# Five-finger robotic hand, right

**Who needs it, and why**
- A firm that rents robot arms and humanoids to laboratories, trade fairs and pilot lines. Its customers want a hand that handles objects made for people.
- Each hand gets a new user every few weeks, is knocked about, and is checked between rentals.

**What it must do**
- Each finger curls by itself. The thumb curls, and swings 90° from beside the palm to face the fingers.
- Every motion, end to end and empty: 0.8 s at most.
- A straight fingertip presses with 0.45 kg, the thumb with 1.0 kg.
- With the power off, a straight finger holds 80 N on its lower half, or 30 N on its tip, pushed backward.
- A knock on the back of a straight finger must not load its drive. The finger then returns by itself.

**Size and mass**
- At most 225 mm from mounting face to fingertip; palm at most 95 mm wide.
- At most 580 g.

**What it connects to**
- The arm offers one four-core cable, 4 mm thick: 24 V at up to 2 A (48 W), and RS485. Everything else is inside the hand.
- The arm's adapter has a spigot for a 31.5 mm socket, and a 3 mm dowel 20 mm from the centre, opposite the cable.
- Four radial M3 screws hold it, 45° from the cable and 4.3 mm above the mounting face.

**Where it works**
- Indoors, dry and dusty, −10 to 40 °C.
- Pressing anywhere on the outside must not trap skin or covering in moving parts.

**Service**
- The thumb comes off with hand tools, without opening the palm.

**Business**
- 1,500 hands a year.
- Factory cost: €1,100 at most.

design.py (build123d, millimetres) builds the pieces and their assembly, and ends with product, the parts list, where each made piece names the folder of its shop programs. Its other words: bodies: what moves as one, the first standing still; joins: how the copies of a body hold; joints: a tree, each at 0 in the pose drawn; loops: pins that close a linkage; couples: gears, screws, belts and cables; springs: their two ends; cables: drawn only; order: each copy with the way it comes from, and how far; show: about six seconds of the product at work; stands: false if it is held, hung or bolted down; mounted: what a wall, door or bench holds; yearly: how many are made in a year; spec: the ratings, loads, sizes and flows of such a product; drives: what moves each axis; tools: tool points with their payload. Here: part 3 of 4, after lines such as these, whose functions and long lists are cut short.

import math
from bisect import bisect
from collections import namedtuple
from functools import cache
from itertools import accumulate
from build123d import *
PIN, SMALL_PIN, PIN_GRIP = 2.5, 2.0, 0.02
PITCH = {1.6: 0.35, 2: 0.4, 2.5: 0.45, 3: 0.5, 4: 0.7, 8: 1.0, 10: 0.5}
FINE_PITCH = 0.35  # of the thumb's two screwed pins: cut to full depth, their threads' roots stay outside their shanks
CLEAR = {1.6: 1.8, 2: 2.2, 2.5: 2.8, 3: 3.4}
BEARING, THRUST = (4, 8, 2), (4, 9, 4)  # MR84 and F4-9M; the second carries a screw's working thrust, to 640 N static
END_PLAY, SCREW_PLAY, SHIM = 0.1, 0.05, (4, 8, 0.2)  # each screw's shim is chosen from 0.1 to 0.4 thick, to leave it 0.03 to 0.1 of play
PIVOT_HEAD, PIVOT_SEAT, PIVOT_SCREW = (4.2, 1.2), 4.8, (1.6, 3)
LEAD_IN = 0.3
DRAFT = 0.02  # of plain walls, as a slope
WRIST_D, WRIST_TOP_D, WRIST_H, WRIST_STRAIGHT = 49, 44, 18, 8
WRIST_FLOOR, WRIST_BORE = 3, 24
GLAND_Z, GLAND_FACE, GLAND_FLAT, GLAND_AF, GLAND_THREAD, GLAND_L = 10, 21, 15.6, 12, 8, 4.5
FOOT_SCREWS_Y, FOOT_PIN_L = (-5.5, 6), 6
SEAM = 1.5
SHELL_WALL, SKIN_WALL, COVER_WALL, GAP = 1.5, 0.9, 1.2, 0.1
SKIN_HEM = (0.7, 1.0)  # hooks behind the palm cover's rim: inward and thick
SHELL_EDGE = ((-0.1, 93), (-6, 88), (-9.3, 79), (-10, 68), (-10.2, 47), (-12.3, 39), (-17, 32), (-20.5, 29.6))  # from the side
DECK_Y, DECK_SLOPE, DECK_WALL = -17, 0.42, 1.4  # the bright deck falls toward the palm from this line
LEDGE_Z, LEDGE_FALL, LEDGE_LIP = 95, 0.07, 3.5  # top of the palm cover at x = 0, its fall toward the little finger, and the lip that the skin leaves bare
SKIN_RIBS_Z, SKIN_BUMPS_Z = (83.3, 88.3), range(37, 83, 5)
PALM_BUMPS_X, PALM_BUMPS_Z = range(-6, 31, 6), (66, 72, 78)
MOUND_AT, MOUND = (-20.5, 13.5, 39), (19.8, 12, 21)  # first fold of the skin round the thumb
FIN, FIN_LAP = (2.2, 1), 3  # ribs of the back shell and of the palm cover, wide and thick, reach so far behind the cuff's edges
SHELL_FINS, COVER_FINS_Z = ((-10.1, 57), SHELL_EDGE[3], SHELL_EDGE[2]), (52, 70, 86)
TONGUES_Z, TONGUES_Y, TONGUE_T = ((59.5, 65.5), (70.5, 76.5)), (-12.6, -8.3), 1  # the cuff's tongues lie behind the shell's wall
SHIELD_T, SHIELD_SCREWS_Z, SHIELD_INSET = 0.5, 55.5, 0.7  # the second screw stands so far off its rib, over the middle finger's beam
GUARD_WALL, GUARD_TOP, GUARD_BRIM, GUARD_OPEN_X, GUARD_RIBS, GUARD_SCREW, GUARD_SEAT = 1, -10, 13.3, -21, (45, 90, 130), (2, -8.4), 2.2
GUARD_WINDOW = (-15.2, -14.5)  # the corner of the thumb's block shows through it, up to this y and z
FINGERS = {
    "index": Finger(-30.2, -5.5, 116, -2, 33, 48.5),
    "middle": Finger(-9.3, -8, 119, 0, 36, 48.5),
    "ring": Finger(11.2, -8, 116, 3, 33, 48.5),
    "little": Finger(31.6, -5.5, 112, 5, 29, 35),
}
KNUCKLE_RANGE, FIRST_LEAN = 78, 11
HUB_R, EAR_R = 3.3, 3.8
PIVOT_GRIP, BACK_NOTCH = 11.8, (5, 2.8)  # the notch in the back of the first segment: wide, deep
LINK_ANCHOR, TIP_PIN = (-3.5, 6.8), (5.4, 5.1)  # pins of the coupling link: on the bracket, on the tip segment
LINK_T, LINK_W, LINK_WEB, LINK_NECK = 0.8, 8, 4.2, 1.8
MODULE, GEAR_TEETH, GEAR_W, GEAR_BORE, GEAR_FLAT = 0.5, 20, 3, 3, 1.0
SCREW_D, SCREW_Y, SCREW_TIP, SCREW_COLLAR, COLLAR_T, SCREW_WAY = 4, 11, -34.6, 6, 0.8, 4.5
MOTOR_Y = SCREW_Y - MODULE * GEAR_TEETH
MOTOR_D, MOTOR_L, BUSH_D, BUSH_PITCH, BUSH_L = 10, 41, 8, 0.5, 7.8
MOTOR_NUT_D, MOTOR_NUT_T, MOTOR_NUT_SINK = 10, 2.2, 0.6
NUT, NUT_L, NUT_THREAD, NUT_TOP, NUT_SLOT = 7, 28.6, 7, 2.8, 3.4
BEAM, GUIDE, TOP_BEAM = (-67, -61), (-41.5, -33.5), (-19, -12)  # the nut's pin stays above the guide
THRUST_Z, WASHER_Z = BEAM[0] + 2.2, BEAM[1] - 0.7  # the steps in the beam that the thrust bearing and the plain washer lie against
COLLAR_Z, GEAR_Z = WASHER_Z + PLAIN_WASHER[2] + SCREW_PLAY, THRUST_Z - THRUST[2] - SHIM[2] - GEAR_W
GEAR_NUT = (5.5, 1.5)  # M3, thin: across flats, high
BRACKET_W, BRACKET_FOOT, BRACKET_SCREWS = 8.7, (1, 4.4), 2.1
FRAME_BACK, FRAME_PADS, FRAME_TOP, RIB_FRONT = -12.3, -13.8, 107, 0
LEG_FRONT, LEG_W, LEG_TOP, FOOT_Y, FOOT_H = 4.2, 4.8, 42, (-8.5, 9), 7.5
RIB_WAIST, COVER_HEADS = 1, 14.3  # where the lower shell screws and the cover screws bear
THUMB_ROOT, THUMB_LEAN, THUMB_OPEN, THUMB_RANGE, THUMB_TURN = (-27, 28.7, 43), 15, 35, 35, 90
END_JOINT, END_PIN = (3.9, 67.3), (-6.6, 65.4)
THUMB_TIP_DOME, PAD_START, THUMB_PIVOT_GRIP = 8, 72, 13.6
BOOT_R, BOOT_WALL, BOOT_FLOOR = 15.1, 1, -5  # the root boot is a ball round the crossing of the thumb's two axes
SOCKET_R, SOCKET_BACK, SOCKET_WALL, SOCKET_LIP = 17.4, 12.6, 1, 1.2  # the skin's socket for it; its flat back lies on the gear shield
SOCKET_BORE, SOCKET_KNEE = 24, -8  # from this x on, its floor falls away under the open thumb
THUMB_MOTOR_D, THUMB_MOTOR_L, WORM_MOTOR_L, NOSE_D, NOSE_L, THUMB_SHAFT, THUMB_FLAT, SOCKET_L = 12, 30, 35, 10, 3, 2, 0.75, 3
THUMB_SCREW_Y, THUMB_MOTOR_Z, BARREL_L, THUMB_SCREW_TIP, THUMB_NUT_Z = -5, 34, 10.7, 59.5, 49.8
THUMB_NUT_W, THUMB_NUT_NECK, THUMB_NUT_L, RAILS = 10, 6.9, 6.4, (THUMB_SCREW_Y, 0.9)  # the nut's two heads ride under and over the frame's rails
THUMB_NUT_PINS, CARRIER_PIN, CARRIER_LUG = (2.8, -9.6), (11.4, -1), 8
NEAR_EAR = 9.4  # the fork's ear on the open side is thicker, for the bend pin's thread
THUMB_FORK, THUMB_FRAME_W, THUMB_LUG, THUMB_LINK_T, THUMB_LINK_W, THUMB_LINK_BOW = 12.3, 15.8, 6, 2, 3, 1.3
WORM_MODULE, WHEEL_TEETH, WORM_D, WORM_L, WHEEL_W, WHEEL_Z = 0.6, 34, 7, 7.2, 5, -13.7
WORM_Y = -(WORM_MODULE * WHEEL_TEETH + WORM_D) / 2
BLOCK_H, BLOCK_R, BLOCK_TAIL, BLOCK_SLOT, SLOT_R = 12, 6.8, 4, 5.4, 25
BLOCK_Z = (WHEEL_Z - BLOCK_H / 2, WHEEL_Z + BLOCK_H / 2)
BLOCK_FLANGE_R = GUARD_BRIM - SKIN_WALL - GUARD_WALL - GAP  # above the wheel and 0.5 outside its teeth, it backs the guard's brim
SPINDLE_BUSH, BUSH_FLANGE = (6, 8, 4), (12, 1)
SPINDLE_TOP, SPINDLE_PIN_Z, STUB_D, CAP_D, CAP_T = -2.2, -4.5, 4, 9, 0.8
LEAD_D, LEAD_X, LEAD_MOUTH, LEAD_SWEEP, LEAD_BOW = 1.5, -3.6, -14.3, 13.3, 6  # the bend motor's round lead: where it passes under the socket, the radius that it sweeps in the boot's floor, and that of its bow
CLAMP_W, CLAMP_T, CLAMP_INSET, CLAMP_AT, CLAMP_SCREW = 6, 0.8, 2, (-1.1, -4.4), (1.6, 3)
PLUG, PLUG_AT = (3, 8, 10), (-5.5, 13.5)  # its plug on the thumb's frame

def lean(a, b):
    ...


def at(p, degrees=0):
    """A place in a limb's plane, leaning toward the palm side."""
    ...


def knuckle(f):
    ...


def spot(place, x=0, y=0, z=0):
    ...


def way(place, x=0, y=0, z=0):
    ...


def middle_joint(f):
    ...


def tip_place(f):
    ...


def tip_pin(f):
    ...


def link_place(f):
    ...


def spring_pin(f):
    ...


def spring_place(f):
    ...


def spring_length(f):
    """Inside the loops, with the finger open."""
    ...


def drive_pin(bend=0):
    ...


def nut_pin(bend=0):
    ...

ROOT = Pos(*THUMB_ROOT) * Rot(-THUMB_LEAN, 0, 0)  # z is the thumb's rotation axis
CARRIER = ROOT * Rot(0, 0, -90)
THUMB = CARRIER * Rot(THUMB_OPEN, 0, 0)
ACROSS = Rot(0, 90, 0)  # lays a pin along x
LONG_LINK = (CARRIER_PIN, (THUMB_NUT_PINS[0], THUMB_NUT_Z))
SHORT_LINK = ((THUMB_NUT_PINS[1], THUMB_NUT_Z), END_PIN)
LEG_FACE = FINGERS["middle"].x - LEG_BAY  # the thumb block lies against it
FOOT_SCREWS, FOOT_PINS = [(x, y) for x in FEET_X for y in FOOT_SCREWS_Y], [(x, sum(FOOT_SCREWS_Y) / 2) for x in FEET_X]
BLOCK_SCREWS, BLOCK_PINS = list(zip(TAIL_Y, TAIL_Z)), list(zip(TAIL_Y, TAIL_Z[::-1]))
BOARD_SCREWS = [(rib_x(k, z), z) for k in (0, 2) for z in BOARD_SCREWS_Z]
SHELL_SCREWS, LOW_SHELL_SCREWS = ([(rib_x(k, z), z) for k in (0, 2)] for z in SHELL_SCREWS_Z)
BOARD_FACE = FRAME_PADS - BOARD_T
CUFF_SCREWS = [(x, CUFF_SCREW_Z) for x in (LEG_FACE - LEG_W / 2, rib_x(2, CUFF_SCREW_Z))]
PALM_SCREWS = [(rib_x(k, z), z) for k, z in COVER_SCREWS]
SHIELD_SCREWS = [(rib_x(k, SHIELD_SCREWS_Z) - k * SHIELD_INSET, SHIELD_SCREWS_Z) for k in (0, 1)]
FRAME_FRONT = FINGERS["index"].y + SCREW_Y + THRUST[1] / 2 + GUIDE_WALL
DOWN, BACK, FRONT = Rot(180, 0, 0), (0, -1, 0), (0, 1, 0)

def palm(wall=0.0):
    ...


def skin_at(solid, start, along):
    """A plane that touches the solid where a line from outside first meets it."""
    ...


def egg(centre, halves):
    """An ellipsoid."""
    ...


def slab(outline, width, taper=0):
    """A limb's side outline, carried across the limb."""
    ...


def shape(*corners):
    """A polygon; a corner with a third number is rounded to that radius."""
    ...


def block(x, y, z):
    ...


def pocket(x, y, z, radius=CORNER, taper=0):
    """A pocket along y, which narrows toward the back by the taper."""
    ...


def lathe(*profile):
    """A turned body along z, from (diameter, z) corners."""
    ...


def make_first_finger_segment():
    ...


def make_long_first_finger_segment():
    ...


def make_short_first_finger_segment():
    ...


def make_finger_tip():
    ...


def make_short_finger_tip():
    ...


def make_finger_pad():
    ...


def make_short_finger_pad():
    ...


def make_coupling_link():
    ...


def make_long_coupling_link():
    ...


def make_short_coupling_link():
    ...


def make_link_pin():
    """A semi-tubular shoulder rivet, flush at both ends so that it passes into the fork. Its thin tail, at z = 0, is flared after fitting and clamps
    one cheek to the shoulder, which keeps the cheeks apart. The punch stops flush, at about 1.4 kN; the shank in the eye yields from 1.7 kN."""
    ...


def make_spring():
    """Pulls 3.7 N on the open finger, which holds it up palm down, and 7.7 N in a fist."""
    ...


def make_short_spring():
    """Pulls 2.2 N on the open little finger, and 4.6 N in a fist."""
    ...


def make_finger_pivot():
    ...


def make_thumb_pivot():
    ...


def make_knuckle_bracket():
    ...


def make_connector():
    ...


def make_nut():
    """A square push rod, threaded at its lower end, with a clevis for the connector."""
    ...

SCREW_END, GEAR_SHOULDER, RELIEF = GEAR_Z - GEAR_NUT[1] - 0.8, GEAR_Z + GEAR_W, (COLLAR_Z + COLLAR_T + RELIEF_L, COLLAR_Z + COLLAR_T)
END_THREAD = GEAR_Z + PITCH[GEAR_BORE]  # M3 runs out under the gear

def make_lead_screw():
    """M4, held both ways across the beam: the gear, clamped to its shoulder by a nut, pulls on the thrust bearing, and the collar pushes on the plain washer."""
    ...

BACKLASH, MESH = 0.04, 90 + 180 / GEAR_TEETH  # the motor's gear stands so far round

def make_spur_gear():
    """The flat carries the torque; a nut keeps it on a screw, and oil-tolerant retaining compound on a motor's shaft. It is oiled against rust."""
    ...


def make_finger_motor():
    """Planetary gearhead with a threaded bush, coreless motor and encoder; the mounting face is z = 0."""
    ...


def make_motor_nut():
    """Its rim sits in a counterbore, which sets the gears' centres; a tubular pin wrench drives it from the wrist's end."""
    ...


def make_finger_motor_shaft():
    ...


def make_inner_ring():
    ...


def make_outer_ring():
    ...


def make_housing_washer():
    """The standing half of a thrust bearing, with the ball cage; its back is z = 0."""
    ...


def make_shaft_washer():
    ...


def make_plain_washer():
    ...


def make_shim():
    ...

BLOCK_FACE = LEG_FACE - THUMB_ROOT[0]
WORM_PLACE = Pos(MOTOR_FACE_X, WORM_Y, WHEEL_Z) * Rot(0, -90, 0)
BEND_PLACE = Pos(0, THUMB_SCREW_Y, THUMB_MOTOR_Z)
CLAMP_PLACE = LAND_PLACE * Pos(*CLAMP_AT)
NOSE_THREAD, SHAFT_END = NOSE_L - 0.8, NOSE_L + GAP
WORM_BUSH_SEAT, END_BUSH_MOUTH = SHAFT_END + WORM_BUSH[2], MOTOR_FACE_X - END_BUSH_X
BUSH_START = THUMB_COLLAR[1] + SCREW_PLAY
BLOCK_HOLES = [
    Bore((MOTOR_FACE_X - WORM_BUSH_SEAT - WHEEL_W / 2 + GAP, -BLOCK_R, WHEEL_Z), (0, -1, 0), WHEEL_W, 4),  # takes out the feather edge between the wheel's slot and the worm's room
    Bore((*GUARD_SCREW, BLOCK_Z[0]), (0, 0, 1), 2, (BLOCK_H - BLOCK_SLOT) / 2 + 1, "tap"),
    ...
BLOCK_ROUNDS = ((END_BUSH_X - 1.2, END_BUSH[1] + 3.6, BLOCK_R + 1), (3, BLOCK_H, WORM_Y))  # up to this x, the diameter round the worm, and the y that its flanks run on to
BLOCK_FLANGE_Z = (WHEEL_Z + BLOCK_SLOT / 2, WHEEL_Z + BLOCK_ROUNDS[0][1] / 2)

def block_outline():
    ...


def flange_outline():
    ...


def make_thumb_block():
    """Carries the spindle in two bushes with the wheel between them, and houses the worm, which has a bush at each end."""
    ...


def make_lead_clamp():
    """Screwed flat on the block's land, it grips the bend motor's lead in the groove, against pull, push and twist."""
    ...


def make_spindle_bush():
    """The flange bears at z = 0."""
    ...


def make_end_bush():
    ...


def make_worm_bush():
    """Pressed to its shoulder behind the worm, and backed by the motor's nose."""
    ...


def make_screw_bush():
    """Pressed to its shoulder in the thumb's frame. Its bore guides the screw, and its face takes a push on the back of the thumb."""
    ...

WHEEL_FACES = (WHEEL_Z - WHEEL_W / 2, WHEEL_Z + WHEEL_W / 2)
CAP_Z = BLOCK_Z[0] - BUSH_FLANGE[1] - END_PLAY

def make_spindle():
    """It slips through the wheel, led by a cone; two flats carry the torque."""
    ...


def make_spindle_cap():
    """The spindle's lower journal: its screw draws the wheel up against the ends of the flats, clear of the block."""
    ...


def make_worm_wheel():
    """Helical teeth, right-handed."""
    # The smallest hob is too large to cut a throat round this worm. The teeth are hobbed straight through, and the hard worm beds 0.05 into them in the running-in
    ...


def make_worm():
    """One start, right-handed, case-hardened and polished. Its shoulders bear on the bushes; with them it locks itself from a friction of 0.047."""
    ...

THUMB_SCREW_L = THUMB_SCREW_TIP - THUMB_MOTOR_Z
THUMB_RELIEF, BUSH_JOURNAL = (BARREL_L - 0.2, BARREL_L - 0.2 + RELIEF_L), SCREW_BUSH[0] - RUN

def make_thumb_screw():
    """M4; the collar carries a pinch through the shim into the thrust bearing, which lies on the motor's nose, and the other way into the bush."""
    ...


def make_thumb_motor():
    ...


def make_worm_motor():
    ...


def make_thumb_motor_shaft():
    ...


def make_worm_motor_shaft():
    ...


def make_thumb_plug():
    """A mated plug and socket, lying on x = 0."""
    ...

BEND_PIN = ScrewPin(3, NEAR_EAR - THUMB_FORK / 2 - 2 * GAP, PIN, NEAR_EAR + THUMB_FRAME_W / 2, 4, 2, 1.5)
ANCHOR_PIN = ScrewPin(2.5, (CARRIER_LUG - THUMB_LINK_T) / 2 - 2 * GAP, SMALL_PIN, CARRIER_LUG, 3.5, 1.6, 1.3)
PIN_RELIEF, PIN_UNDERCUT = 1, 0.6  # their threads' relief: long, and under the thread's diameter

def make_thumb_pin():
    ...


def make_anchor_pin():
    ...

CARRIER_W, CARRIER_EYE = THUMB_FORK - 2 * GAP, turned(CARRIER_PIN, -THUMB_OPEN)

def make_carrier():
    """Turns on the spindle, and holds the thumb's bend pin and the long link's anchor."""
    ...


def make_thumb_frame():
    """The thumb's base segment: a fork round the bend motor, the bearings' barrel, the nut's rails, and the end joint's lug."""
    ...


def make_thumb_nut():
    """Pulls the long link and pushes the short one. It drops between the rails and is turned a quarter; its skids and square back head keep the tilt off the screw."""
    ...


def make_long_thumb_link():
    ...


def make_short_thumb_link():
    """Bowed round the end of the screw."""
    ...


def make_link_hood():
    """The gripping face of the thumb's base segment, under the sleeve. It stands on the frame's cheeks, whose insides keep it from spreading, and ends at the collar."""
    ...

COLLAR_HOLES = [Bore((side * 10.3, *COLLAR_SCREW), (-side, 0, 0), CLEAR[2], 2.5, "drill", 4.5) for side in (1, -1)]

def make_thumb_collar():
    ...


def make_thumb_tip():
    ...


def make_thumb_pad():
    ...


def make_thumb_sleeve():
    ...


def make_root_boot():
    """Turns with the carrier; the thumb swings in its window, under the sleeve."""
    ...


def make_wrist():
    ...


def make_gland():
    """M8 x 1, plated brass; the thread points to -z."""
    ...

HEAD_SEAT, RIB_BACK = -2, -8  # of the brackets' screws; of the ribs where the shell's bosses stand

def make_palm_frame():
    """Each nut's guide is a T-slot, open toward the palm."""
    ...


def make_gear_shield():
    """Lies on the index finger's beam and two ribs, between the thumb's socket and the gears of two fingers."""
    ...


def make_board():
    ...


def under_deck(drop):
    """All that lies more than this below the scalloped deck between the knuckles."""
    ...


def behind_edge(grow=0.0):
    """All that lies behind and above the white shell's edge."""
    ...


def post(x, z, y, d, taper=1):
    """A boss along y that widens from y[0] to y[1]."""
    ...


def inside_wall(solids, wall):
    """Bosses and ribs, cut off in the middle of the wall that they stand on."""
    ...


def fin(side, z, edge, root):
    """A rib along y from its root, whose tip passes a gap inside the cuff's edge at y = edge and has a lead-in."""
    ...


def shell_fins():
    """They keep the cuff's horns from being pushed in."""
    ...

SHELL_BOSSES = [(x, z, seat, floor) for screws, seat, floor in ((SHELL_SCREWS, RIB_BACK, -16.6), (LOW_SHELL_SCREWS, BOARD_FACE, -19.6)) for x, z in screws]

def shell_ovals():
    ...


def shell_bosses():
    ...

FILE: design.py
def shell_pilots():
    return [post(x, z, (floor, seat + 1), 1.55, 0.5) for x, z, seat, floor in SHELL_BOSSES]


def make_back_shell():
    with BuildPart() as part:
        add(palm())
        add(palm(SHELL_WALL), mode=Mode.SUBTRACT)
        add(behind_edge(), mode=Mode.INTERSECT)
        add(under_deck(DECK_WALL + GAP), mode=Mode.INTERSECT)
        add(shell_ovals())
        add(shell_bosses() + shell_fins())
        add(shell_pilots(), mode=Mode.SUBTRACT)
    return part.part


CUFF_EAR, EAR_W, EAR_FOOT, EAR_SHELF = 1.5, 5.4, 28.7, 29.9


def cuff_ears():
    """They lie on the frame's legs, and stand on shelves from the wall."""
    ears = []
    for x, z in CUFF_SCREWS:
        with BuildPart() as ear:
            with BuildSketch(Plane.XZ.offset(-FRAME_BACK)):
                add(shape((x - EAR_W / 2, EAR_FOOT), (x + EAR_W / 2, EAR_FOOT), (x + EAR_W / 2, z + EAR_W / 2, 2), (x - EAR_W / 2, z + EAR_W / 2, 2)))
            extrude(amount=16, taper=-0.6, dir=BACK)
        ears.append(ear.part)
    return inside_wall(ears, SHELL_WALL / 2)

def ear_windows():
    """The driver's way to each ear, and the screw's hole."""
    windows = []
    for x, z in CUFF_SCREWS:
        with BuildPart() as window:
            with BuildSketch(Plane.XZ.offset(-FRAME_BACK + CUFF_EAR)):
                with Locations((x, EAR_SHELF)):
                    Rectangle(EAR_W + 0.6, 7.5, align=(Align.CENTER, Align.MIN))
            extrude(amount=18, taper=-0.6)
            add(post(x, z, (FRAME_BACK, FRAME_BACK - 2 * CUFF_EAR), CLEAR[2], 0.5))
        windows.append(window.part)
    return windows


def tongue_rooms(back):
    """Where the cuff's tongues stand, back to that y."""
    return [block(sorted((side * 30, side * 50)), (back, TONGUES_Y[1]), z) - palm(SHELL_WALL + GAP + TONGUE_T) for z in TONGUES_Z for side in (1, -1)]


def cuff_tongues():
    """Behind the shell's wall they keep the horns from being pulled out."""
    return [(room & palm(SHELL_WALL + GAP)) + ((room & palm(SHELL_WALL / 2)) - behind_edge(GAP)) for room in tongue_rooms(TONGUES_Y[0])]


def make_cuff():
    with BuildPart() as part:
        add(palm())
        add(palm(SHELL_WALL), mode=Mode.SUBTRACT)
        add(block((-50, 50), (-30, SEAM - GAP), (0, SHELL_EDGE[0][1] - GAP)), mode=Mode.INTERSECT)
        add(cuff_ears())
        add(behind_edge(GAP), mode=Mode.SUBTRACT)
        add(ear_windows(), mode=Mode.SUBTRACT)
        add(cuff_tongues())
    return part.part


def finger_notches():
    """What the knuckle bridge leaves free for each finger."""
    return [knuckle(f) * cut for f in FINGERS.values() for cut in (
        pocket((-7.3, 7.3), (-HUB_R - 0.4, 30), (-12, 20), 1, 0.8),
        pocket((-8.1, 8.1), (-PIVOT_SEAT / 2, 30), (-40, 20), 1, 0.8),
        pocket((-LINK_W / 2 - 0.9, LINK_W / 2 + 0.9), (-5.4, 30), (-10, 20), 1, 0.8),
    )]


def above_ledge(rise=0.0, slope=DRAFT):
    with BuildPart() as part:
        extrude(Plane.XZ * shape(*((x, LEDGE_Z - LEDGE_FALL * x + rise) for x in (-60, 60)), (60, 140), (-60, 140)), 40, dir=(0, 1, -slope), both=True)
    return part.part


def make_knuckle_bridge():
    """The bright deck between the knuckles, whose rim shows along the shell's top."""
    with BuildPart() as part:
        add(palm())
        add(under_deck(0), mode=Mode.INTERSECT)
        add(block((-50, 50), (-30, SEAM - GAP), (SHELL_EDGE[0][1], 140)), mode=Mode.INTERSECT)
        add(under_deck(DECK_WALL) & block((-60, 60), (-40, RIB_FRONT), (0, 140)), mode=Mode.SUBTRACT)
        add(finger_notches(), mode=Mode.SUBTRACT)
        add([post(x, z, (RIB_FRONT - 1, 5), CLEAR[2]) for x, z in SHELL_SCREWS], mode=Mode.SUBTRACT)
    return part.part


COVER_RIM = SEAM + GAP + SKIN_HEM[1]


def cover_fins():
    """They back the front edges of the cuff's horns; the lowest on the thumb's side also props the cover against the index finger's beam."""
    return inside_wall([fin(side, z, SEAM - GAP, 18) for z in COVER_FINS_Z for side in (1, -1)], SKIN_WALL + COVER_WALL / 2)


def cover_room():
    with BuildPart() as room:
        add(palm(SKIN_WALL + COVER_WALL))
        add(above_ledge(-COVER_WALL), mode=Mode.SUBTRACT)
        add(inside_wall([post(x, z, (FRAME_FRONT, 25), 6.6) for x, z in PALM_SCREWS], SKIN_WALL + COVER_WALL / 2), mode=Mode.SUBTRACT)  # bosses
    return room.part


def cover_window():
    """For the thumb's root. The side wall and its rim run on behind the socket, past the index finger's gears, down to the wheel guard."""
    low = THUMB_ROOT[2] + (GUARD_TOP + GAP + (THUMB_ROOT[1] - COVER_RIM) * math.sin(math.radians(THUMB_LEAN))) / math.cos(math.radians(THUMB_LEAN))
    side_wall = Pos(-50, 0, 0) * slab(shape((-3, low), (FRAME_FRONT, low + 0.3), (FRAME_FRONT, 70), (-3, 70)), 40)
    return pocket((-60, -5), (0, 40), (0, 66), 14, 1) - side_wall


def cover_notches():
    """For the nuts and their pins."""
    return [knuckle(f) * pocket((-LINK_W / 2 - 0.6, LINK_W / 2 + 0.6), (0, SCREW_Y + NUT / 2 + 0.5), (-30, 0), 1, -1) for f in FINGERS.values()]


def cover_holes():
    """Its own countersinks, and the driver's way to the shell screw that it hides."""
    access = post(*LOW_SHELL_SCREWS[1], (COVER_HEADS - 2, 25), 4.4, 3)
    return [access] + [Plane((x, COVER_HEADS, z), z_dir=FRONT).location * lathe((0, 8), (4.8, 8), (4.5, 0), (CLEAR[2], -1.15), (CLEAR[2], FRAME_FRONT - COVER_HEADS), (0, FRAME_FRONT - COVER_HEADS)) for x, z in PALM_SCREWS]


def make_palm_cover():
    """Gives the skin its shape, and closes the palm below the knuckles."""
    with BuildPart() as part:
        add(palm(SKIN_WALL))
        add(block((-50, 50), (COVER_RIM, 30), (WRIST_H, 140)), mode=Mode.INTERSECT)
        add(above_ledge(), mode=Mode.SUBTRACT)
        add(cover_room(), mode=Mode.SUBTRACT)
        add(cover_fins())
        add([cover_window(), *cover_notches(), *cover_holes()], mode=Mode.SUBTRACT)
    return part.part


def thumb_folds(wall):
    """The two folds of the skin round the thumb's root."""
    mound = egg(MOUND_AT, [half - wall for half in MOUND])
    with BuildPart() as cup:
        with BuildSketch(Plane.XZ):
            with BuildLine():
                heel = ThreePointArc((0, -25.8 + wall), (5.6 - 0.4 * wall, -24.4 + 0.9 * wall), (9.2 - 0.6 * wall, -21.8 + 0.8 * wall))
                shoulder = ThreePointArc(heel @ 1, (11.9 - 0.85 * wall, -19.1 + 0.55 * wall), (GUARD_BRIM - 0.1 - wall, -15.5))
                fold = TangentArc(Line(shoulder @ 1, (GUARD_BRIM - wall, GUARD_TOP)) @ 1, (11.7 - wall, BOOT_FLOOR), tangent=(0.1, GUARD_TOP + 15.5))
                Polyline(fold @ 1, (0, BOOT_FLOOR), heel @ 0)
            make_face()
        revolve()
    return [mound, ROOT * cup.part]


def guard_body(wall, side_wall=SKIN_WALL):
    """What lies so far under the skin's two folds and under the palm's side, from the rim and the wrist up to above the worm wheel."""
    mound, cup = thumb_folds(wall)
    with BuildPart() as part:
        add(palm(side_wall) + mound)
        add(block((-60, GUARD_OPEN_X), (COVER_RIM, 60), (WRIST_H, 60)), mode=Mode.INTERSECT)
        add(cup)
        add(ROOT * block((-40, 40), (-40, 40), (GUARD_TOP, 40)), mode=Mode.SUBTRACT)
    return part.part


def guard_room():
    """Three ribs hug the block's round end, and a boss lies under it; the brim has a lead-in for the block's flange."""
    ribs = [Rot(0, 0, angle) * block((BUSH_FLANGE[0] / 2 + 0.2, 15), (-FIN[1] / 2, FIN[1] / 2), (-30, WHEEL_FACES[0] - 0.6)) for angle in GUARD_RIBS]
    boss = Pos(*GUARD_SCREW, 0) * lathe((0, -30), (6.8, -30), (6.4, CAP_Z - 1), (4, BLOCK_Z[0]), (0, BLOCK_Z[0]))
    with BuildPart() as part:
        add(guard_body(SKIN_WALL + GUARD_WALL, SKIN_WALL + COVER_WALL))
        add([ROOT * solid for solid in (*ribs, boss)], mode=Mode.SUBTRACT)
        add(ROOT * Pos(0, 0, GUARD_TOP) * DOWN * Solid.make_cone(BLOCK_FLANGE_R + GAP + LEAD_IN, BLOCK_FLANGE_R, GAP + LEAD_IN))
    return part.part


def guard_notch():
    """For the thumb's block, whose rounded end is narrower, and for the corners of its flange."""
    x, d, _ = BLOCK_ROUNDS[0]
    with BuildPart() as part:
        with BuildSketch(Plane.XY.offset(BLOCK_Z[0])):
            offset(block_outline(), GAP)
        extrude(amount=BLOCK_H)
        with BuildSketch(Plane.XY.offset(BLOCK_FLANGE_Z[0] - GAP)):
            offset(flange_outline(), GAP / 2)
        extrude(amount=BLOCK_Z[1] - BLOCK_FLANGE_Z[0] + GAP)
        add(block((-20, x - GAP), (GUARD_WINDOW[0], 20), (-30, WHEEL_Z - d / 2 - GAP)), mode=Mode.SUBTRACT)
        add(block((-20, x - GAP), (-40, WORM_Y - d / 2 - GAP), (-30, 0)), mode=Mode.SUBTRACT)
    return ROOT * part.part


def guard_holes():
    """The screw's seat and the window."""
    seat = BLOCK_Z[0] - GUARD_SEAT
    screw = Pos(*GUARD_SCREW, 0) * lathe((0, -30), (4.6, -30), (4.3, seat), (CLEAR[2], seat), (CLEAR[2], BLOCK_Z[0]), (0, BLOCK_Z[0]))
    return [ROOT * screw, ROOT * block((-15, 0), (WORM_Y - BLOCK_H / 2 - GAP, GUARD_WINDOW[0]), (BLOCK_Z[0], GUARD_WINDOW[1]))]


def make_wheel_guard():
    """A bowl between the skin and the worm wheel, backed by the block below the wheel and by its flange above. Its back edge carries the palm cover's rim on down to the wrist."""
    with BuildPart() as part:
        add(guard_body(SKIN_WALL))
        add([guard_room(), guard_notch(), *guard_holes()], mode=Mode.SUBTRACT)
    return part.part


def thumb_socket(wall, floor):
    """The room that the thumb sweeps, grown by a wall, above a floor."""
    r, knee = SOCKET_R + wall, SOCKET_KNEE - wall * 2
    with BuildPart() as part:
        with BuildSketch(Plane.XY.offset(floor - 15)):
            with Locations((-20, 0)):
                SlotCenterToCenter(40, 2 * r)
        extrude(amount=60)
        with BuildSketch(Plane.XZ):
            add(shape((30, floor), (knee, floor), (knee - 20, floor - 20 * math.tan(math.radians(THUMB_OPEN))), (knee - 20, 40), (30, 40)))
        extrude(amount=30, both=True, mode=Mode.INTERSECT)
    return (ROOT * part.part) & block((-70, 0), (max(SOCKET_BACK - wall, FRAME_FRONT + SHIELD_T), 70), (0, 100))


def socket_outside():
    """The skin's second fold stays whole, up to the socket's ring."""
    return thumb_socket(SOCKET_WALL, BLOCK_Z[1]) - ROOT * Pos(0, 0, BLOCK_Z[1]) * DOWN * Solid.make_cylinder(SOCKET_BORE / 2 + 1.5, 20)


def socket_inside():
    return thumb_socket(0, BOOT_FLOOR - 2 * GAP)


@cache
def skin_body(wall):
    with BuildPart() as part:
        add(palm(wall))
        for fold in thumb_folds(wall):
            add(fold)
    return part.part


def skin_room():
    with BuildPart() as part:
        add(skin_body(SKIN_WALL))
        add(block((-60, 60), (COVER_RIM, 60), (0, 140)), mode=Mode.INTERSECT)
        add(palm(SKIN_WALL + SKIN_HEM[0]))
    return part.part


def skin_grips():
    """Bumps along the little finger's side and across the palm, and ribs on the thumb's side."""
    with BuildPart() as part:
        for z in SKIN_RIBS_Z:
            add(block((-50, -30), (SEAM + 1, 20), (z - 1.3, z + 1.3)) & palm(-0.6))
        add(palm(SKIN_WALL / 2), mode=Mode.SUBTRACT)
        rays = [*(((60, SEAM + 3, z), (-1, 0, 0)) for z in SKIN_BUMPS_Z), *(((x, 60, z), BACK) for x in PALM_BUMPS_X for z in PALM_BUMPS_Z)]
        add([Solid.make_cone(1.6, 0.8, 1, skin_at(palm(), *ray).offset(-0.4)) for ray in rays])
    return part.solids()


def make_palm_skin():
    """Stretched over the palm cover and the wheel guard; its hem hooks behind their rims, and the cuff traps it."""
    with BuildPart() as part:
        add(skin_body(0.0))
        add(skin_room(), mode=Mode.SUBTRACT)
        add(block((-60, 60), (SEAM + GAP, 60), (0, 140)), mode=Mode.INTERSECT)
        add(above_ledge(-LEDGE_LIP), mode=Mode.SUBTRACT)
        add(socket_outside(), mode=Mode.SUBTRACT)
        add(skin_grips())
    return part.part


def socket_ring():
    """It carries the ball's line on, down to the skin's second fold."""
    with BuildPart() as part:
        Sphere(BOOT_R, rotation=(0, 0, 90))
        add(block((-20, 20), (-20, 20), (BLOCK_Z[1], BOOT_FLOOR - 2 * GAP)), mode=Mode.INTERSECT)
    return ROOT * part.part


def socket_ways():
    """For the carrier, and underneath for the bend motor's lead, which it guides softly into the block's groove."""
    with BuildPart() as part:
        with BuildSketch(Plane.XZ):
            with Locations((LEAD_X, BLOCK_Z[1])):
                SlotOverall(2 * LEAD_D - 0.2, LEAD_D, rotation=90)
        extrude(amount=SOCKET_R + 2)
        add(block((LEAD_X - LEAD_D / 2, LEAD_X + LEAD_D / 2), (LEAD_MOUTH, 0), (BLOCK_Z[1] - 1, BOOT_FLOOR)))
        add(lathe((0, BLOCK_Z[1] - 1), (SOCKET_BORE, BLOCK_Z[1] - 1), (SOCKET_BORE, BOOT_FLOOR), (0, BOOT_FLOOR)))
    return ROOT * part.part


def make_root_socket():
    """Lines the skin's opening, and shuts the palm round the root boot; its lip is the last fold of the skin."""
    with BuildPart() as part:
        add(socket_outside())
        add(socket_inside(), mode=Mode.SUBTRACT)
        add(palm(-SOCKET_LIP) + thumb_folds(-SOCKET_LIP)[0], mode=Mode.INTERSECT)
        add(socket_ring())
        add(socket_ways(), mode=Mode.SUBTRACT)
    return part.part


# ---- Standard parts


def dowel(d, length):
    """ISO 2338."""
    end = d / 10
    return lathe((0, 0), (d - 2 * end, 0), (d, end), (d, length - end), (d - 2 * end, length), (0, length))


def cap_screw(d, length):
    """ISO 4762."""
    head, key = {2: (3.8, 1.5), 2.5: (4.5, 2)}[d]
    with BuildPart() as part:
        add(lathe((0, -length), (0.76 * d, -length), (d, 0.12 * d - length), (d, 0), (head, 0), (head, 0.9 * d), (head - 0.2 * d, d), (0, d)))
        with BuildSketch(Plane.XY.offset(d)):
            RegularPolygon(key / 2, 6, major_radius=False)
        extrude(amount=-0.55 * d, mode=Mode.SUBTRACT)
    return part.part


def recessed(solid, top, d):
    with BuildPart() as part:
        add(solid)
        with BuildSketch(Plane.XY.offset(top)):
            Rectangle(1.1 * d, 0.25 * d)
            Rectangle(0.25 * d, 1.1 * d)
        extrude(amount=-0.45 * d, mode=Mode.SUBTRACT)
    return part.part


def pan_screw(d, length):
    """ISO 7045."""
    return recessed(lathe((0, -length), (0.76 * d, -length), (d, 0.12 * d - length), (d, 0), (2 * d, 0), (2 * d, 0.8 * d, 0.45 * d), (0, 0.8 * d)), 0.8 * d, d)


def tapping_screw(d, length):
    return recessed(lathe((0, -length), (0.2 * d, -length), (d, 0.8 * d - length), (d, 0), (1.9 * d, 0), (1.9 * d, 0.83 * d, 0.35 * d), (0, 0.83 * d)), 0.83 * d, d)


def sunk_screw(d, length):
    """ISO 10642."""
    with BuildPart() as part:
        add(lathe((0, -length), (0.8 * d, -length), (d, 0.1 * d - length), (d, -0.62 * d), (2.24 * d, 0), (0, 0)))
        with BuildSketch():
            RegularPolygon(0.32 * d, 6, major_radius=False)
        extrude(amount=-0.45 * d, mode=Mode.SUBTRACT)
    return part.part


def thin_nut(d, across, high):
    """ISO 4035."""
    with BuildPart() as part:
        with BuildSketch():
            RegularPolygon(across / 2, 6, major_radius=False)
        extrude(amount=high)
        add(lathe((d, 0), (across, 0), (across + 1, 0.4), (across + 1, high - 0.4), (across, high), (d, high)), mode=Mode.INTERSECT)
    return part.part


def pinned(place, p, length):
    """A pin's place, centred across a limb."""
    return place * Pos(-length / 2, *p) * ACROSS


def facing(point, along):
    """A screw's place: its head is toward along."""
    return Plane(point, z_dir=along).location


HAND = list(FINGERS.values())
KNUCKLES = [knuckle(f) for f in HAND]
PLUG_PLACE = THUMB * Pos(THUMB_FRAME_W / 2, *PLUG_AT)

if __name__ == "__main__":
    index, middle, ring_finger, little = HAND
    first, tip, grip, link = make_first_finger_segment(), make_finger_tip(), make_finger_pad(), make_coupling_link()
    bracket, connector, nut, lead_screw, gear, motor_nut, spring = make_knuckle_bracket(), make_connector(), make_nut(), make_lead_screw(), make_spur_gear(), make_motor_nut(), make_spring()
    motor, motor_shaft, inner, outer, housing_washer, shaft_washer = make_finger_motor(), make_finger_motor_shaft(), make_inner_ring(), make_outer_ring(), make_housing_washer(), make_shaft_washer()
    finger_pivot, thumb_pivot, link_pin, spindle_bush, plain_washer, shim = make_finger_pivot(), make_thumb_pivot(), make_link_pin(), make_spindle_bush(), make_plain_washer(), make_shim()
    bearings = [k * Pos(0, SCREW_Y, THRUST_Z + END_PLAY) for k in KNUCKLES]
    thrusts = [*(k * Pos(0, SCREW_Y, THRUST_Z) * DOWN for k in KNUCKLES), THUMB * BEND_PLACE * Pos(0, 0, NOSE_L)]
    pivots = [*((pinned(knuckle(f), p, -PIVOT_GRIP), PIVOT_GRIP) for f in HAND for p in ((0, 0), middle_joint(f))), *((pinned(THUMB, p, -THUMB_PIVOT_GRIP), THUMB_PIVOT_GRIP) for p in (END_JOINT, END_PIN))]
    assembly = Compound(
        children=[
            Location() * make_palm_frame(),  # Palm frame-1
            Location() * make_wrist(),  # Wrist-1
            facing((0, -GLAND_FACE, GLAND_Z), BACK) * Rot(0, 0, 90) * make_gland(),  # Cable gland-1
            Pos(0, FRAME_PADS, 0) * Rot(90, 0, 0) * make_board(),  # Board-1
            Location() * make_knuckle_bridge(),  # Knuckle bridge-1
            Location() * make_back_shell(),  # Back shell-1
            Location() * make_cuff(),  # Cuff-1
            Location() * make_palm_cover(),  # Palm cover-1
            Location() * make_wheel_guard(),  # Wheel guard-1
            Pos(0, FRAME_FRONT + SHIELD_T, 0) * Rot(90, 0, 0) * make_gear_shield(),  # Gear shield-1
            Location() * make_palm_skin(),  # Palm skin-1
            Location() * make_root_socket(),  # Root socket-1
            *[knuckle(f) * at((0, 0), FIRST_LEAN) * first for f in (index, ring_finger)],  # First finger segment
            knuckle(middle) * at((0, 0), FIRST_LEAN) * make_long_first_finger_segment(),  # Long first finger segment-1
            knuckle(little) * at((0, 0), FIRST_LEAN) * make_short_first_finger_segment(),  # Short first finger segment-1
            *[tip_place(f) * tip for f in HAND[:3]],  # Finger tip
            tip_place(little) * make_short_finger_tip(),  # Short finger tip-1
            *[tip_place(f) * grip for f in HAND[:3]],  # Finger pad
            tip_place(little) * make_short_finger_pad(),  # Short finger pad-1
            *[link_place(f) * link for f in (index, ring_finger)],  # Coupling link
            link_place(middle) * make_long_coupling_link(),  # Long coupling link-1
            link_place(little) * make_short_coupling_link(),  # Short coupling link-1
            *[spring_place(f) * spring for f in HAND[:3]],  # Spring
            spring_place(little) * make_short_spring(),  # Short spring-1
            *[k * bracket for k in KNUCKLES],  # Knuckle bracket
            *[k * at(nut_pin(), lean(nut_pin(), drive_pin())) * connector for k in KNUCKLES],  # Connector
            *[k * at(nut_pin()) * nut for k in KNUCKLES],  # Nut
            *[k * Pos(0, SCREW_Y, 0) * lead_screw for k in KNUCKLES],  # Lead screw
            *[k * place * gear for k in KNUCKLES for place in (Pos(0, SCREW_Y, GEAR_Z), Pos(0, MOTOR_Y, GEAR_Z) * Rot(0, 0, MESH))],  # Spur gear
            *[k * Pos(0, MOTOR_Y, BEAM[1]) * motor for k in KNUCKLES],  # Finger motor
            *[k * Pos(0, MOTOR_Y, BEAM[0] + MOTOR_NUT_SINK - MOTOR_NUT_T) * motor_nut for k in KNUCKLES],  # Motor nut
            *[k * Pos(0, MOTOR_Y, BEAM[1]) * Rot(0, 0, MESH) * motor_shaft for k in KNUCKLES],  # Finger motor shaft
            *[place * inner for place in bearings],  # Inner ring
            *[place * outer for place in bearings],  # Outer ring
            *[place * housing_washer for place in thrusts],  # Housing washer
            *[place * shaft_washer for place in thrusts],  # Shaft washer
            *[place * Pos(0, 0, THRUST[2]) * shim for place in thrusts],  # Shim
            *[k * Pos(0, SCREW_Y, WASHER_Z) * plain_washer for k in KNUCKLES],  # Plain washer
            *[k * Pos(0, SCREW_Y, GEAR_Z - GEAR_NUT[1]) * thin_nut(GEAR_BORE, *GEAR_NUT) for k in KNUCKLES],  # Gear nut
            *[pinned(k, drive_pin(), 12) * dowel(PIN, 12) for k in KNUCKLES],  # Drive pin
            *[pinned(knuckle(f), p, LINK_W) * link_pin for f in HAND for p in (LINK_ANCHOR, tip_pin(f))],  # Link pin
            *[pinned(knuckle(f), spring_pin(f), LINK_W) * dowel(SMALL_PIN, LINK_W) for f in HAND],  # Spring pin
            *[pinned(k, nut_pin(), LINK_W) * dowel(PIN, LINK_W) for k in KNUCKLES],  # Nut pin
            *[place * finger_pivot for place, _ in pivots[:8]],  # Finger pivot
            *[k * facing((x, HEAD_SEAT, sum(TOP_BEAM) / 2), BACK) * cap_screw(2, 6) for k in KNUCKLES for x in (-BRACKET_SCREWS, BRACKET_SCREWS)],  # Bracket screw
            ROOT * make_thumb_block(),  # Thumb block-1
            ROOT * CLAMP_PLACE * make_lead_clamp(),  # Lead clamp-1
            *[ROOT * Pos(BLOCK_FACE, y, z) * ACROSS * Pos(0, 0, -BLOCK_TAIL) * dowel(PIN, 2 * BLOCK_TAIL) for y, z in BLOCK_PINS],  # Block pin
            *[ROOT * place * spindle_bush for place in (Pos(0, 0, BLOCK_Z[1]), Pos(0, 0, BLOCK_Z[0]) * DOWN)],  # Spindle bush
            ROOT * WORM_PLACE * Pos(0, 0, END_BUSH_MOUTH) * make_end_bush(),  # End bush-1
            ROOT * WORM_PLACE * Pos(0, 0, SHAFT_END) * make_worm_bush(),  # Worm bush-1
            ROOT * WORM_PLACE * make_worm(),  # Worm-1
            CARRIER * Pos(0, 0, WHEEL_Z) * make_worm_wheel(),  # Worm wheel-1
            ROOT * Pos(*BLOCK_HOLES[-1].at) * Pos(0, 0, -1) * DOWN * dowel(SMALL_PIN, BLOCK_H - 2),  # Stop pin-1
            CARRIER * make_spindle(),  # Spindle-1
            CARRIER * make_spindle_cap(),  # Spindle cap-1
            CARRIER * make_carrier(),  # Carrier-1
            CARRIER * make_root_boot(),  # Root boot-1
            ROOT * WORM_PLACE * make_worm_motor(),  # Worm motor-1
            ROOT * WORM_PLACE * make_worm_motor_shaft(),  # Worm motor shaft-1
            THUMB * BEND_PLACE * make_thumb_motor(),  # Thumb motor-1
            THUMB * BEND_PLACE * make_thumb_motor_shaft(),  # Thumb motor shaft-1
            PLUG_PLACE * make_thumb_plug(),  # Thumb plug-1
            THUMB * make_thumb_frame(),  # Thumb frame-1
            THUMB * BEND_PLACE * Pos(0, 0, BUSH_START) * make_screw_bush(),  # Screw bush-1
            THUMB * BEND_PLACE * make_thumb_screw(),  # Thumb screw-1
            THUMB * Pos(0, 0, THUMB_NUT_Z) * make_thumb_nut(),  # Thumb nut-1
            THUMB * at(LONG_LINK[0], lean(*LONG_LINK)) * make_long_thumb_link(),  # Long thumb link-1
            THUMB * at(SHORT_LINK[0], lean(*SHORT_LINK)) * make_short_thumb_link(),  # Short thumb link-1
            THUMB * make_link_hood(),  # Link hood-1
            THUMB * make_thumb_collar(),  # Thumb collar-1
            THUMB * make_thumb_sleeve(),  # Thumb sleeve-1
            THUMB * make_thumb_tip(),  # Thumb tip-1
            THUMB * make_thumb_pad(),  # Thumb pad-1
            THUMB * facing((-NEAR_EAR, 0, 0), (-1, 0, 0)) * make_thumb_pin(),  # Thumb pin-1
            pinned(CARRIER, (0, SPINDLE_PIN_Z), 12) * dowel(SMALL_PIN, 12),  # Carrier pin-1
            CARRIER * facing((-CARRIER_LUG / 2, *CARRIER_EYE), (-1, 0, 0)) * make_anchor_pin(),  # Anchor pin-1
            *[pinned(THUMB, (y, THUMB_NUT_Z), 8) * dowel(SMALL_PIN, 8) for y in THUMB_NUT_PINS],  # Thumb nut pin
            *[place * thumb_pivot for place, _ in pivots[8:]],  # Thumb pivot
            *[place * Pos(0, 0, -grip - GAP) * DOWN * pan_screw(*PIVOT_SCREW) for place, grip in pivots],  # Pivot screw

            *[THUMB * facing(hole.at, -Vector(hole.along)) * sunk_screw(2, 6) for hole in COLLAR_HOLES],  # Collar screw
            *[facing((LEG_FACE - LEG_W, *spot(ROOT, 0, y, z)[1:]), (-1, 0, 0)) * cap_screw(2.5, 8) for y, z in BLOCK_SCREWS],  # Block screw
            ROOT * Pos(0, 0, CAP_Z - CAP_T) * DOWN * pan_screw(2, 5),  # Spindle screw-1
            *[Pos(x, y, WRIST_H - FOOT_PIN_L / 2) * dowel(PIN, FOOT_PIN_L) for x, y in FOOT_PINS],  # Foot pin
            *[Pos(x, y, WRIST_H - WRIST_FLOOR) * DOWN * cap_screw(2.5, 8) for x, y in FOOT_SCREWS],  # Wrist screw
            *[facing((x, BOARD_FACE, z), BACK) * pan_screw(2, 4) for x, z in BOARD_SCREWS],  # Board screw
            *[facing((x, FRAME_BACK - CUFF_EAR, z), BACK) * pan_screw(2, 4) for x, z in CUFF_SCREWS],  # Cuff screw
            *[facing((x, FRAME_FRONT + SHIELD_T, z), FRONT) * pan_screw(2, 3) for x, z in SHIELD_SCREWS],  # Shield screw
            ROOT * Pos(*GUARD_SCREW, BLOCK_Z[0] - GUARD_SEAT) * DOWN * pan_screw(2, 5),  # Guard screw-1
            ROOT * CLAMP_PLACE * Pos(0, 0, CLAMP_T) * pan_screw(*CLAMP_SCREW),  # Clamp screw-1
            *[facing((x, SEAM - GAP, z), FRONT) * tapping_screw(2, 16) for x, z in SHELL_SCREWS],  # Shell screw
            *[facing((x, RIB_WAIST, z), FRONT) * tapping_screw(2, 20) for x, z in LOW_SHELL_SCREWS],  # Long shell screw
            *[facing((x, COVER_HEADS, z), FRONT) * sunk_screw(2, 6) for x, z in PALM_SCREWS],  # Cover screw
        ]
    )


# ---- The product


def made(folder, material, finish, **more):
    return {"folder": folder, "material": material, "finish": finish, **more}


def thread(male, d, start, end, pitch=None):
    return {"male": male, "d": d, "pitch": pitch or PITCH[d], "from": list(start), "to": list(end)}


def pin_thread(p):
    return [thread(True, p.thread, (0, 0, -p.threaded), (0, 0, -PIN_RELIEF), FINE_PITCH)]


def ear_thread(p, place, near):
    return [thread(False, p.thread, (-near, *place), (p.threaded + GAP - near, *place), FINE_PITCH)]


def put(copies, along=None, travel=30, **more):
    step = {"put": [copies] if isinstance(copies, str) else list(copies), **more}
    return {**step, "from": list(along), "travel": travel} if along else step


def hinge(name, on, moves, place, p=(0, 0), span=None):
    """Positive toward the palm side."""
    return {"name": name, "type": "hinge", "on": on, "moves": moves, "at": spot(place, 0, *p), "axis": way(place, x=-1), **({"range": list(span)} if span else {})}


def rotor(name, on, place, p=(0, 0, 0)):
    return {"name": name, "type": "hinge", "on": on, "moves": name, "at": spot(place, *p), "axis": way(place, z=1)}


def loop(a, b, place, p):
    return {"between": [a, b], "at": spot(place, 0, *p), "axis": way(place, x=-1)}


def lead(d, finish, *points):
    return {"d": d, "finish": finish, "through": [[on, list(p), list(heading)] for on, p, heading in points]}


FINGER_MOTOR = "gear motor 10 x 41: coreless DC motor 10 x 25 wound for 24 V, 24000 rpm free, 2.2 mN m continuous, suppressed; planetary gearhead 10:1 with M8 x 0.5 bush; magnetic encoder; lead with keyed 6-pin plug"
THUMB_MOTOR = "gear motor 12 x 30: coreless DC motor 12 x 19 wound for 24 V, 25500 rpm free, 1.5 mN m continuous, suppressed; planetary gearhead 30:1 with M10 x 0.5 nose; magnetic encoder; lead with keyed 6-pin plug"
WORM_MOTOR = "gear motor 12 x 35: coreless DC motor 12 x 24 wound for 24 V, 22500 rpm free, 2.5 mN m continuous, suppressed; planetary gearhead 30:1 with M10 x 0.5 nose; magnetic encoder; lead with keyed 6-pin plug"
SCREW_BEARING, THRUST_BEARING = "ball bearing MR84, 4 x 8 x 2", "thrust ball bearing F4-9M, 4 x 9 x 4"
NOSE_THREADS = [thread(True, NOSE_D, (0, 0, 0), (0, 0, NOSE_THREAD))]
STAINLESS, BLACK_SILICONE = "stainless steel", "#1d1d1f rubber"

pieces = {
    "Palm frame": made("palm_frame", "aluminium 6061-T6", "aluminium"),
    "Wrist": made("wrist", "aluminium 6061-T6", "polished aluminium"),
    "Board": made("board", "FR4", "green plastic"),
    "Knuckle bridge": made("knuckle_bridge", "zinc", "chrome"),
    "Back shell": made("back_shell", "PC-ABS", "#f4f4f6 plastic"),
    "Cuff": made("cuff", "PC-ABS", "#1d1d1f plastic"),
    "Palm cover": made("palm_cover", "PC-ABS", "#1d1d1f plastic"),
    "Wheel guard": made("wheel_guard", "PC-ABS", "#1d1d1f plastic"),
    "Gear shield": made("gear_shield", "stainless steel 304", STAINLESS),
    "Palm skin": made("palm_skin", "silicone", BLACK_SILICONE),
    "Root socket": made("root_socket", "silicone", BLACK_SILICONE),
    "First finger segment": made("first_finger_segment", "zinc", "chrome"),
    "Long first finger segment": made("long_first_finger_segment", "zinc", "chrome"),
    "Short first finger segment": made("short_first_finger_segment", "zinc", "chrome"),
    "Finger tip": made("finger_tip", "zinc", "chrome"),
    "Short finger tip": made("short_finger_tip", "zinc", "chrome"),
    "Finger pad": made("finger_pad", "silicone", BLACK_SILICONE),
    "Short finger pad": made("short_finger_pad", "silicone", BLACK_SILICONE),
    "Coupling link": made("coupling_link", "stainless steel 17-7PH", STAINLESS),
    "Long coupling link": made("long_coupling_link", "stainless steel 17-7PH", STAINLESS),
    "Short coupling link": made("short_coupling_link", "stainless steel 17-7PH", STAINLESS),
    "Spring": made("spring", "spring steel", "steel"),
    "Short spring": made("short_spring", "spring steel", "steel"),
    "Finger pivot": made("finger_pivot", "alloy steel 42CrMo4", "nickel"),
    "Thumb pivot": made("thumb_pivot", "alloy steel 42CrMo4", "nickel"),
    "Link pin": made("link_pin", "cold-heading steel C10C", "nickel", set=True),
    "Thumb pin": made("thumb_pin", "alloy steel 42CrMo4", "nickel", threads=pin_thread(BEND_PIN)),
    "Anchor pin": made("anchor_pin", "alloy steel 42CrMo4", "nickel", threads=pin_thread(ANCHOR_PIN)),
    "Knuckle bracket": made("knuckle_bracket", "sintered stainless steel", STAINLESS),
    "Connector": made("connector", "stainless steel 316", STAINLESS),
    "Nut": made("nut", "phosphor bronze", "bronze", threads=[thread(False, SCREW_D, (0, 0, -NUT_L), (0, 0, NUT_THREAD - NUT_L))]),
    "Lead screw": made("lead_screw", "stainless steel 303", STAINLESS, threads=[thread(True, SCREW_D, (0, 0, SCREW_TIP), (0, 0, RELIEF[0])), thread(True, GEAR_BORE, (0, 0, SCREW_END), (0, 0, END_THREAD))]),
    "Spur gear": made("spur_gear", "sintered steel", "steel"),
    "Thumb block": made("thumb_block", "aluminium 7075-T6", "aluminium"),
    "Lead clamp": made("lead_clamp", "stainless steel 304", STAINLESS),
    "Worm": made("worm", "case-hardening steel 16MnCr5", "steel"),
    "Worm wheel": made("worm_wheel", "phosphor bronze", "bronze"),
    "Worm bush": made("worm_bush", "phosphor bronze", "bronze"),
    "Screw bush": made("screw_bush", "phosphor bronze", "bronze"),
    "Spindle": made("spindle", "alloy steel 42CrMo4", "blackened steel"),
    "Spindle cap": made("spindle_cap", "stainless steel 303", STAINLESS),
    "Carrier": made("carrier", "aluminium 7075-T6", "aluminium", threads=ear_thread(ANCHOR_PIN, CARRIER_EYE, CARRIER_LUG / 2)),
    "Root boot": made("root_boot", "silicone", BLACK_SILICONE),
    "Thumb frame": made("thumb_frame", "aluminium 7075-T6", "aluminium", threads=ear_thread(BEND_PIN, (0, 0), NEAR_EAR)),
    "Thumb screw": made("thumb_screw", "stainless steel 303", STAINLESS, threads=[thread(True, SCREW_D, (0, 0, THUMB_SCREW_L), (0, 0, THUMB_RELIEF[1]))]),
    "Thumb nut": made("thumb_nut", "phosphor bronze", "bronze", threads=[thread(False, SCREW_D, (0, THUMB_SCREW_Y, -THUMB_NUT_L / 2), (0, THUMB_SCREW_Y, THUMB_NUT_L / 2))]),
    "Long thumb link": made("long_thumb_link", "stainless steel 304", STAINLESS),
    "Short thumb link": made("short_thumb_link", "stainless steel 304", STAINLESS),
    "Link hood": made("link_hood", "PC-ABS", "#1d1d1f plastic"),
    "Thumb collar": made("thumb_collar", "zinc", "chrome"),
    "Thumb sleeve": made("thumb_sleeve", "silicone", BLACK_SILICONE),
    "Thumb tip": made("thumb_tip", "zinc", "chrome"),
    "Thumb pad": made("thumb_pad", "silicone", BLACK_SILICONE),
    "Cable gland": {"bought": "cable gland M8 x 1, nickel-plated brass, for 3 to 5 mm", "material": "brass", "finish": "chrome", "grams": 7, "threads": [thread(True, GLAND_THREAD, (0, 0, 0), (0, 0, -GLAND_L))]},
    "Finger motor": {"bought": FINGER_MOTOR, "finish": "steel", "grams": 16, "threads": [thread(True, BUSH_D, (0, 0, -BUSH_L), (0, 0, -4), BUSH_PITCH)]},
    "Finger motor shaft": {"bought": FINGER_MOTOR, "finish": "steel", "grams": 1},
    "Motor nut": {"bought": "slotted round nut M8 x 0.5, 10 across, 2.2 thick", "material": "brass", "finish": "brass", "grams": 0.5, "threads": [thread(False, BUSH_D, (0, 0, 0), (0, 0, MOTOR_NUT_T), BUSH_PITCH)]},
    "Thumb motor": {"bought": THUMB_MOTOR, "finish": "steel", "grams": 17.5, "threads": NOSE_THREADS},
    "Thumb motor shaft": {"bought": THUMB_MOTOR, "finish": "steel", "grams": 0.25},
    "Worm motor": {"bought": WORM_MOTOR, "finish": "steel", "grams": 20.5, "threads": NOSE_THREADS},
    "Worm motor shaft": {"bought": WORM_MOTOR, "finish": "steel", "grams": 0.25},
    "Thumb plug": {"bought": "keyed 6-pin wire-to-wire plug and socket, 1 mm pitch, 1 A", "material": "PA6", "finish": "white plastic", "grams": 0.3},
    "Inner ring": {"bought": SCREW_BEARING, "finish": "steel", "grams": 0.15},
    "Outer ring": {"bought": SCREW_BEARING, "finish": "steel", "grams": 0.25},
    "Housing washer": {"bought": THRUST_BEARING, "finish": "steel", "grams": 0.7},
    "Shaft washer": {"bought": THRUST_BEARING, "finish": "steel", "grams": 0.4},
    "Spindle bush": {"bought": "flanged bush 6 x 8 x 4, steel-backed bronze with PTFE lining", "material": "phosphor bronze", "finish": "bronze", "grams": 1},
    "End bush": {"bought": "oiled sintered bronze bush 3 x 5 x 3", "material": "sintered bronze", "finish": "bronze", "grams": 0.25},
    "Plain washer": {"bought": "plain thrust washer 4 x 8 x 0.5, bronze", "material": "phosphor bronze", "finish": "bronze", "grams": 0.16},
    "Shim": {"bought": "shim ring DIN 988, 4 x 8 x 0.2, hard spring steel", "material": "spring steel", "finish": "steel", "grams": 0.06},
    "Gear nut": {"bought": "ISO4035 M3"},
    "Drive pin": {"bought": "ISO2338 2.5x12"},
    "Spring pin": {"bought": "ISO2338 2x8"},
    "Nut pin": {"bought": "ISO2338 2.5x8"},
    "Carrier pin": {"bought": "ISO2338 2x12"},
    "Thumb nut pin": {"bought": "ISO2338 2x8"},
    "Stop pin": {"bought": "ISO2338 2x10"},
    "Block pin": {"bought": "ISO2338 2.5x8"},
    "Foot pin": {"bought": "ISO2338 2.5x6"},
    "Pivot screw": {"bought": "ISO7045 M1.6x3", "finish": STAINLESS},
    "Bracket screw": {"bought": "ISO4762 M2x6"},
    "Collar screw": {"bought": "ISO10642 M2x6", "finish": STAINLESS},
    "Block screw": {"bought": "ISO4762 M2.5x8"},
    "Spindle screw": {"bought": "ISO7045 M2x5"},
    "Wrist screw": {"bought": "ISO4762 M2.5x8"},
    "Board screw": {"bought": "ISO7045 M2x4"},
    "Cuff screw": {"bought": "ISO7045 M2x4"},
    "Shield screw": {"bought": "ISO7045 M2x3"},
    "Guard screw": {"bought": "ISO7045 M2x5"},
    "Clamp screw": {"bought": "ISO7045 M1.6x3", "finish": STAINLESS},
    "Shell screw": {"bought": "TAPPING 2x16", "finish": STAINLESS},
    "Long shell screw": {"bought": "TAPPING 2x20", "finish": STAINLESS},
    "Cover screw": {"bought": "ISO10642 M2x6"},
}

bodies, joins, joints, loops, couples, springs, drives = {"palm": ["Palm frame-1"]}, [], [], [], [], [], []
drive_steps, finger_steps = [], []
FIRSTS = ("First finger segment-1", "Long first finger segment-1", "First finger segment-2", "Short first finger segment-1")
LINKS = ("Coupling link-1", "Long coupling link-1", "Coupling link-2", "Short coupling link-1")
TIPS = ("Finger tip-1", "Finger tip-2", "Finger tip-3", "Short finger tip-1")
PADS = ("Finger pad-1", "Finger pad-2", "Finger pad-3", "Short finger pad-1")
SPRINGS = ("Spring-1", "Spring-2", "Spring-3", "Short spring-1")
NUT_TRAVEL = nut_pin()[1] - nut_pin(KNUCKLE_RANGE)[1]

for n, (name, f), first_copy, link_copy, tip_copy, pad_copy, spring_copy in zip(range(1, 5), FINGERS.items(), FIRSTS, LINKS, TIPS, PADS, SPRINGS):
    k, pair = knuckle(f), (2 * n - 1, 2 * n)
    up, down, side = way(k, z=1), way(k, z=-1), way(k, x=1)
    screw_gear, motor_gear = (f"Spur gear-{m}" for m in pair)
    anchor_pin, end_pin = (f"Link pin-{m}" for m in pair)
    knuckle_pivot, middle_pivot = (f"Finger pivot-{m}" for m in pair)
    knuckle_screw, middle_screw = (f"Pivot screw-{m}" for m in pair)
    bodies |= {
        f"{name} first": [first_copy, knuckle_pivot, knuckle_screw, middle_pivot, middle_screw],
        f"{name} tip": [tip_copy, pad_copy],
        f"{name} link": [link_copy, anchor_pin, end_pin, f"Spring pin-{n}", spring_copy],
        f"{name} connector": [f"Connector-{n}", f"Drive pin-{n}"],
        f"{name} nut": [f"Nut-{n}", f"Nut pin-{n}"],
        f"{name} screw": [f"Lead screw-{n}", screw_gear, f"Gear nut-{n}", f"Shim-{n}", f"Inner ring-{n}", f"Shaft washer-{n}"],
        f"{name} motor": [f"Finger motor shaft-{n}", motor_gear],
    }
    joins += [  # glue is retaining compound here
        *([pin, first_copy, "press"] for pin in (knuckle_pivot, middle_pivot)),
        [pad_copy, tip_copy, "overmould"],
        *([pin, link_copy, "stake"] for pin in (anchor_pin, end_pin)),
        [f"Spring pin-{n}", link_copy, "press"],
        [f"Drive pin-{n}", f"Connector-{n}", "press"],
        [f"Nut pin-{n}", f"Nut-{n}", "press"],
        [motor_gear, f"Finger motor shaft-{n}", "glue"],
        *([f"{part}-{n}", "Palm frame-1", "glue"] for part in ("Outer ring", "Housing washer")),
    ]
    joints += [
        hinge(f"{name} knuckle", "palm", f"{name} first", k, span=(0, KNUCKLE_RANGE)),
        hinge(f"{name} middle joint", f"{name} first", f"{name} tip", k, middle_joint(f)),
        hinge(f"{name} link", "palm", f"{name} link", k, LINK_ANCHOR),
        {"name": f"{name} nut", "type": "slide", "on": "palm", "moves": f"{name} nut", "at": spot(k, 0, SCREW_Y, GUIDE[1]), "axis": down, "range": [0, NUT_TRAVEL]},
        hinge(f"{name} connector", f"{name} nut", f"{name} connector", k, nut_pin()),
        rotor(f"{name} screw", "palm", k, (0, SCREW_Y, THRUST_Z)),
        rotor(f"{name} motor", "palm", k, (0, MOTOR_Y, BEAM[1])),
    ]
    # The drive pin is no fixed pivot: the spring holds it at the end of its slot, along which a knock folds the finger
    loops += [loop(f"{name} link", f"{name} tip", k, tip_pin(f)), loop(f"{name} connector", f"{name} first", k, drive_pin())]
    couples += [
        {"follows": f"{name} screw", "drive": f"{name} nut", "ratio": 360 / PITCH[SCREW_D], "between": [f"Lead screw-{n}", f"Nut-{n}"]},
        {"follows": f"{name} motor", "drive": f"{name} screw", "ratio": -1, "between": [motor_gear, screw_gear]},
    ]
    springs.append({"copy": spring_copy, "from": [f"{name} link", spot(spring_place(f))], "to": [f"{name} first", spot(spring_place(f), z=spring_length(f))]})
    # The lever changes along the stroke: rated is for the straight finger (52 N on the nut), and peak for the shortest lever
    drives.append({"joint": f"{name} knuckle", "by": [f"Finger motor-{n}", f"Finger motor shaft-{n}"], "rated": 0.65, "peak": 0.95, "speed": 115})
    drive_steps += [
        put([f"Outer ring-{n}", f"Inner ring-{n}"], down, 45),
        put([f"Housing washer-{n}", f"Shaft washer-{n}"], down, 45),
        put(f"Plain washer-{n}", FRONT, 15),
        put(f"Lead screw-{n}", up, 70),
        put(f"Shim-{n}", down, 45),
        put([f"Finger motor-{n}", f"Finger motor shaft-{n}"], BACK, 20),
        put(f"Motor nut-{n}", down, 45),
        put(screw_gear, down, 40),
        put(f"Gear nut-{n}", down, 40),
        put(motor_gear, down, 40),
    ]
    finger_steps += [
        {"group": name, "steps": [
            put(link_copy),
            put(f"Knuckle bracket-{n}", down),
            put(anchor_pin, side, 12),
            put(f"Spring pin-{n}", side, 12),
            put(spring_copy, BACK, 15),  # it lies slack; its open lower loop is hooked on after the pivot is in, through the window in the back
            put(first_copy, way(link_place(f), z=1), 45),
            put(knuckle_pivot, side, 16),
            put(knuckle_screw, way(k, x=-1), 8),
            {"group": f"{name} tip", "steps": [put(tip_copy), put(pad_copy, way(tip_place(f), y=1), 15)]},  # the pad is moulded on, not put on
            put(f"@{name} tip", way(k * at((0, 0), 25), z=1), 20),
            put(end_pin, side, 14),
            put(middle_pivot, side, 16),
            put(middle_screw, way(k, x=-1), 8),
            put(f"Connector-{n}", down, 20),
            put(f"Drive pin-{n}", side, 16),
            put(f"Nut-{n}", down, 10),
            put(f"Nut pin-{n}", side, 10),
        ]},
        put(f"@{name}", up, 60),  # the screw is turned to draw the nut in
        put([f"Bracket screw-{m}" for m in pair], BACK, 15),
    ]
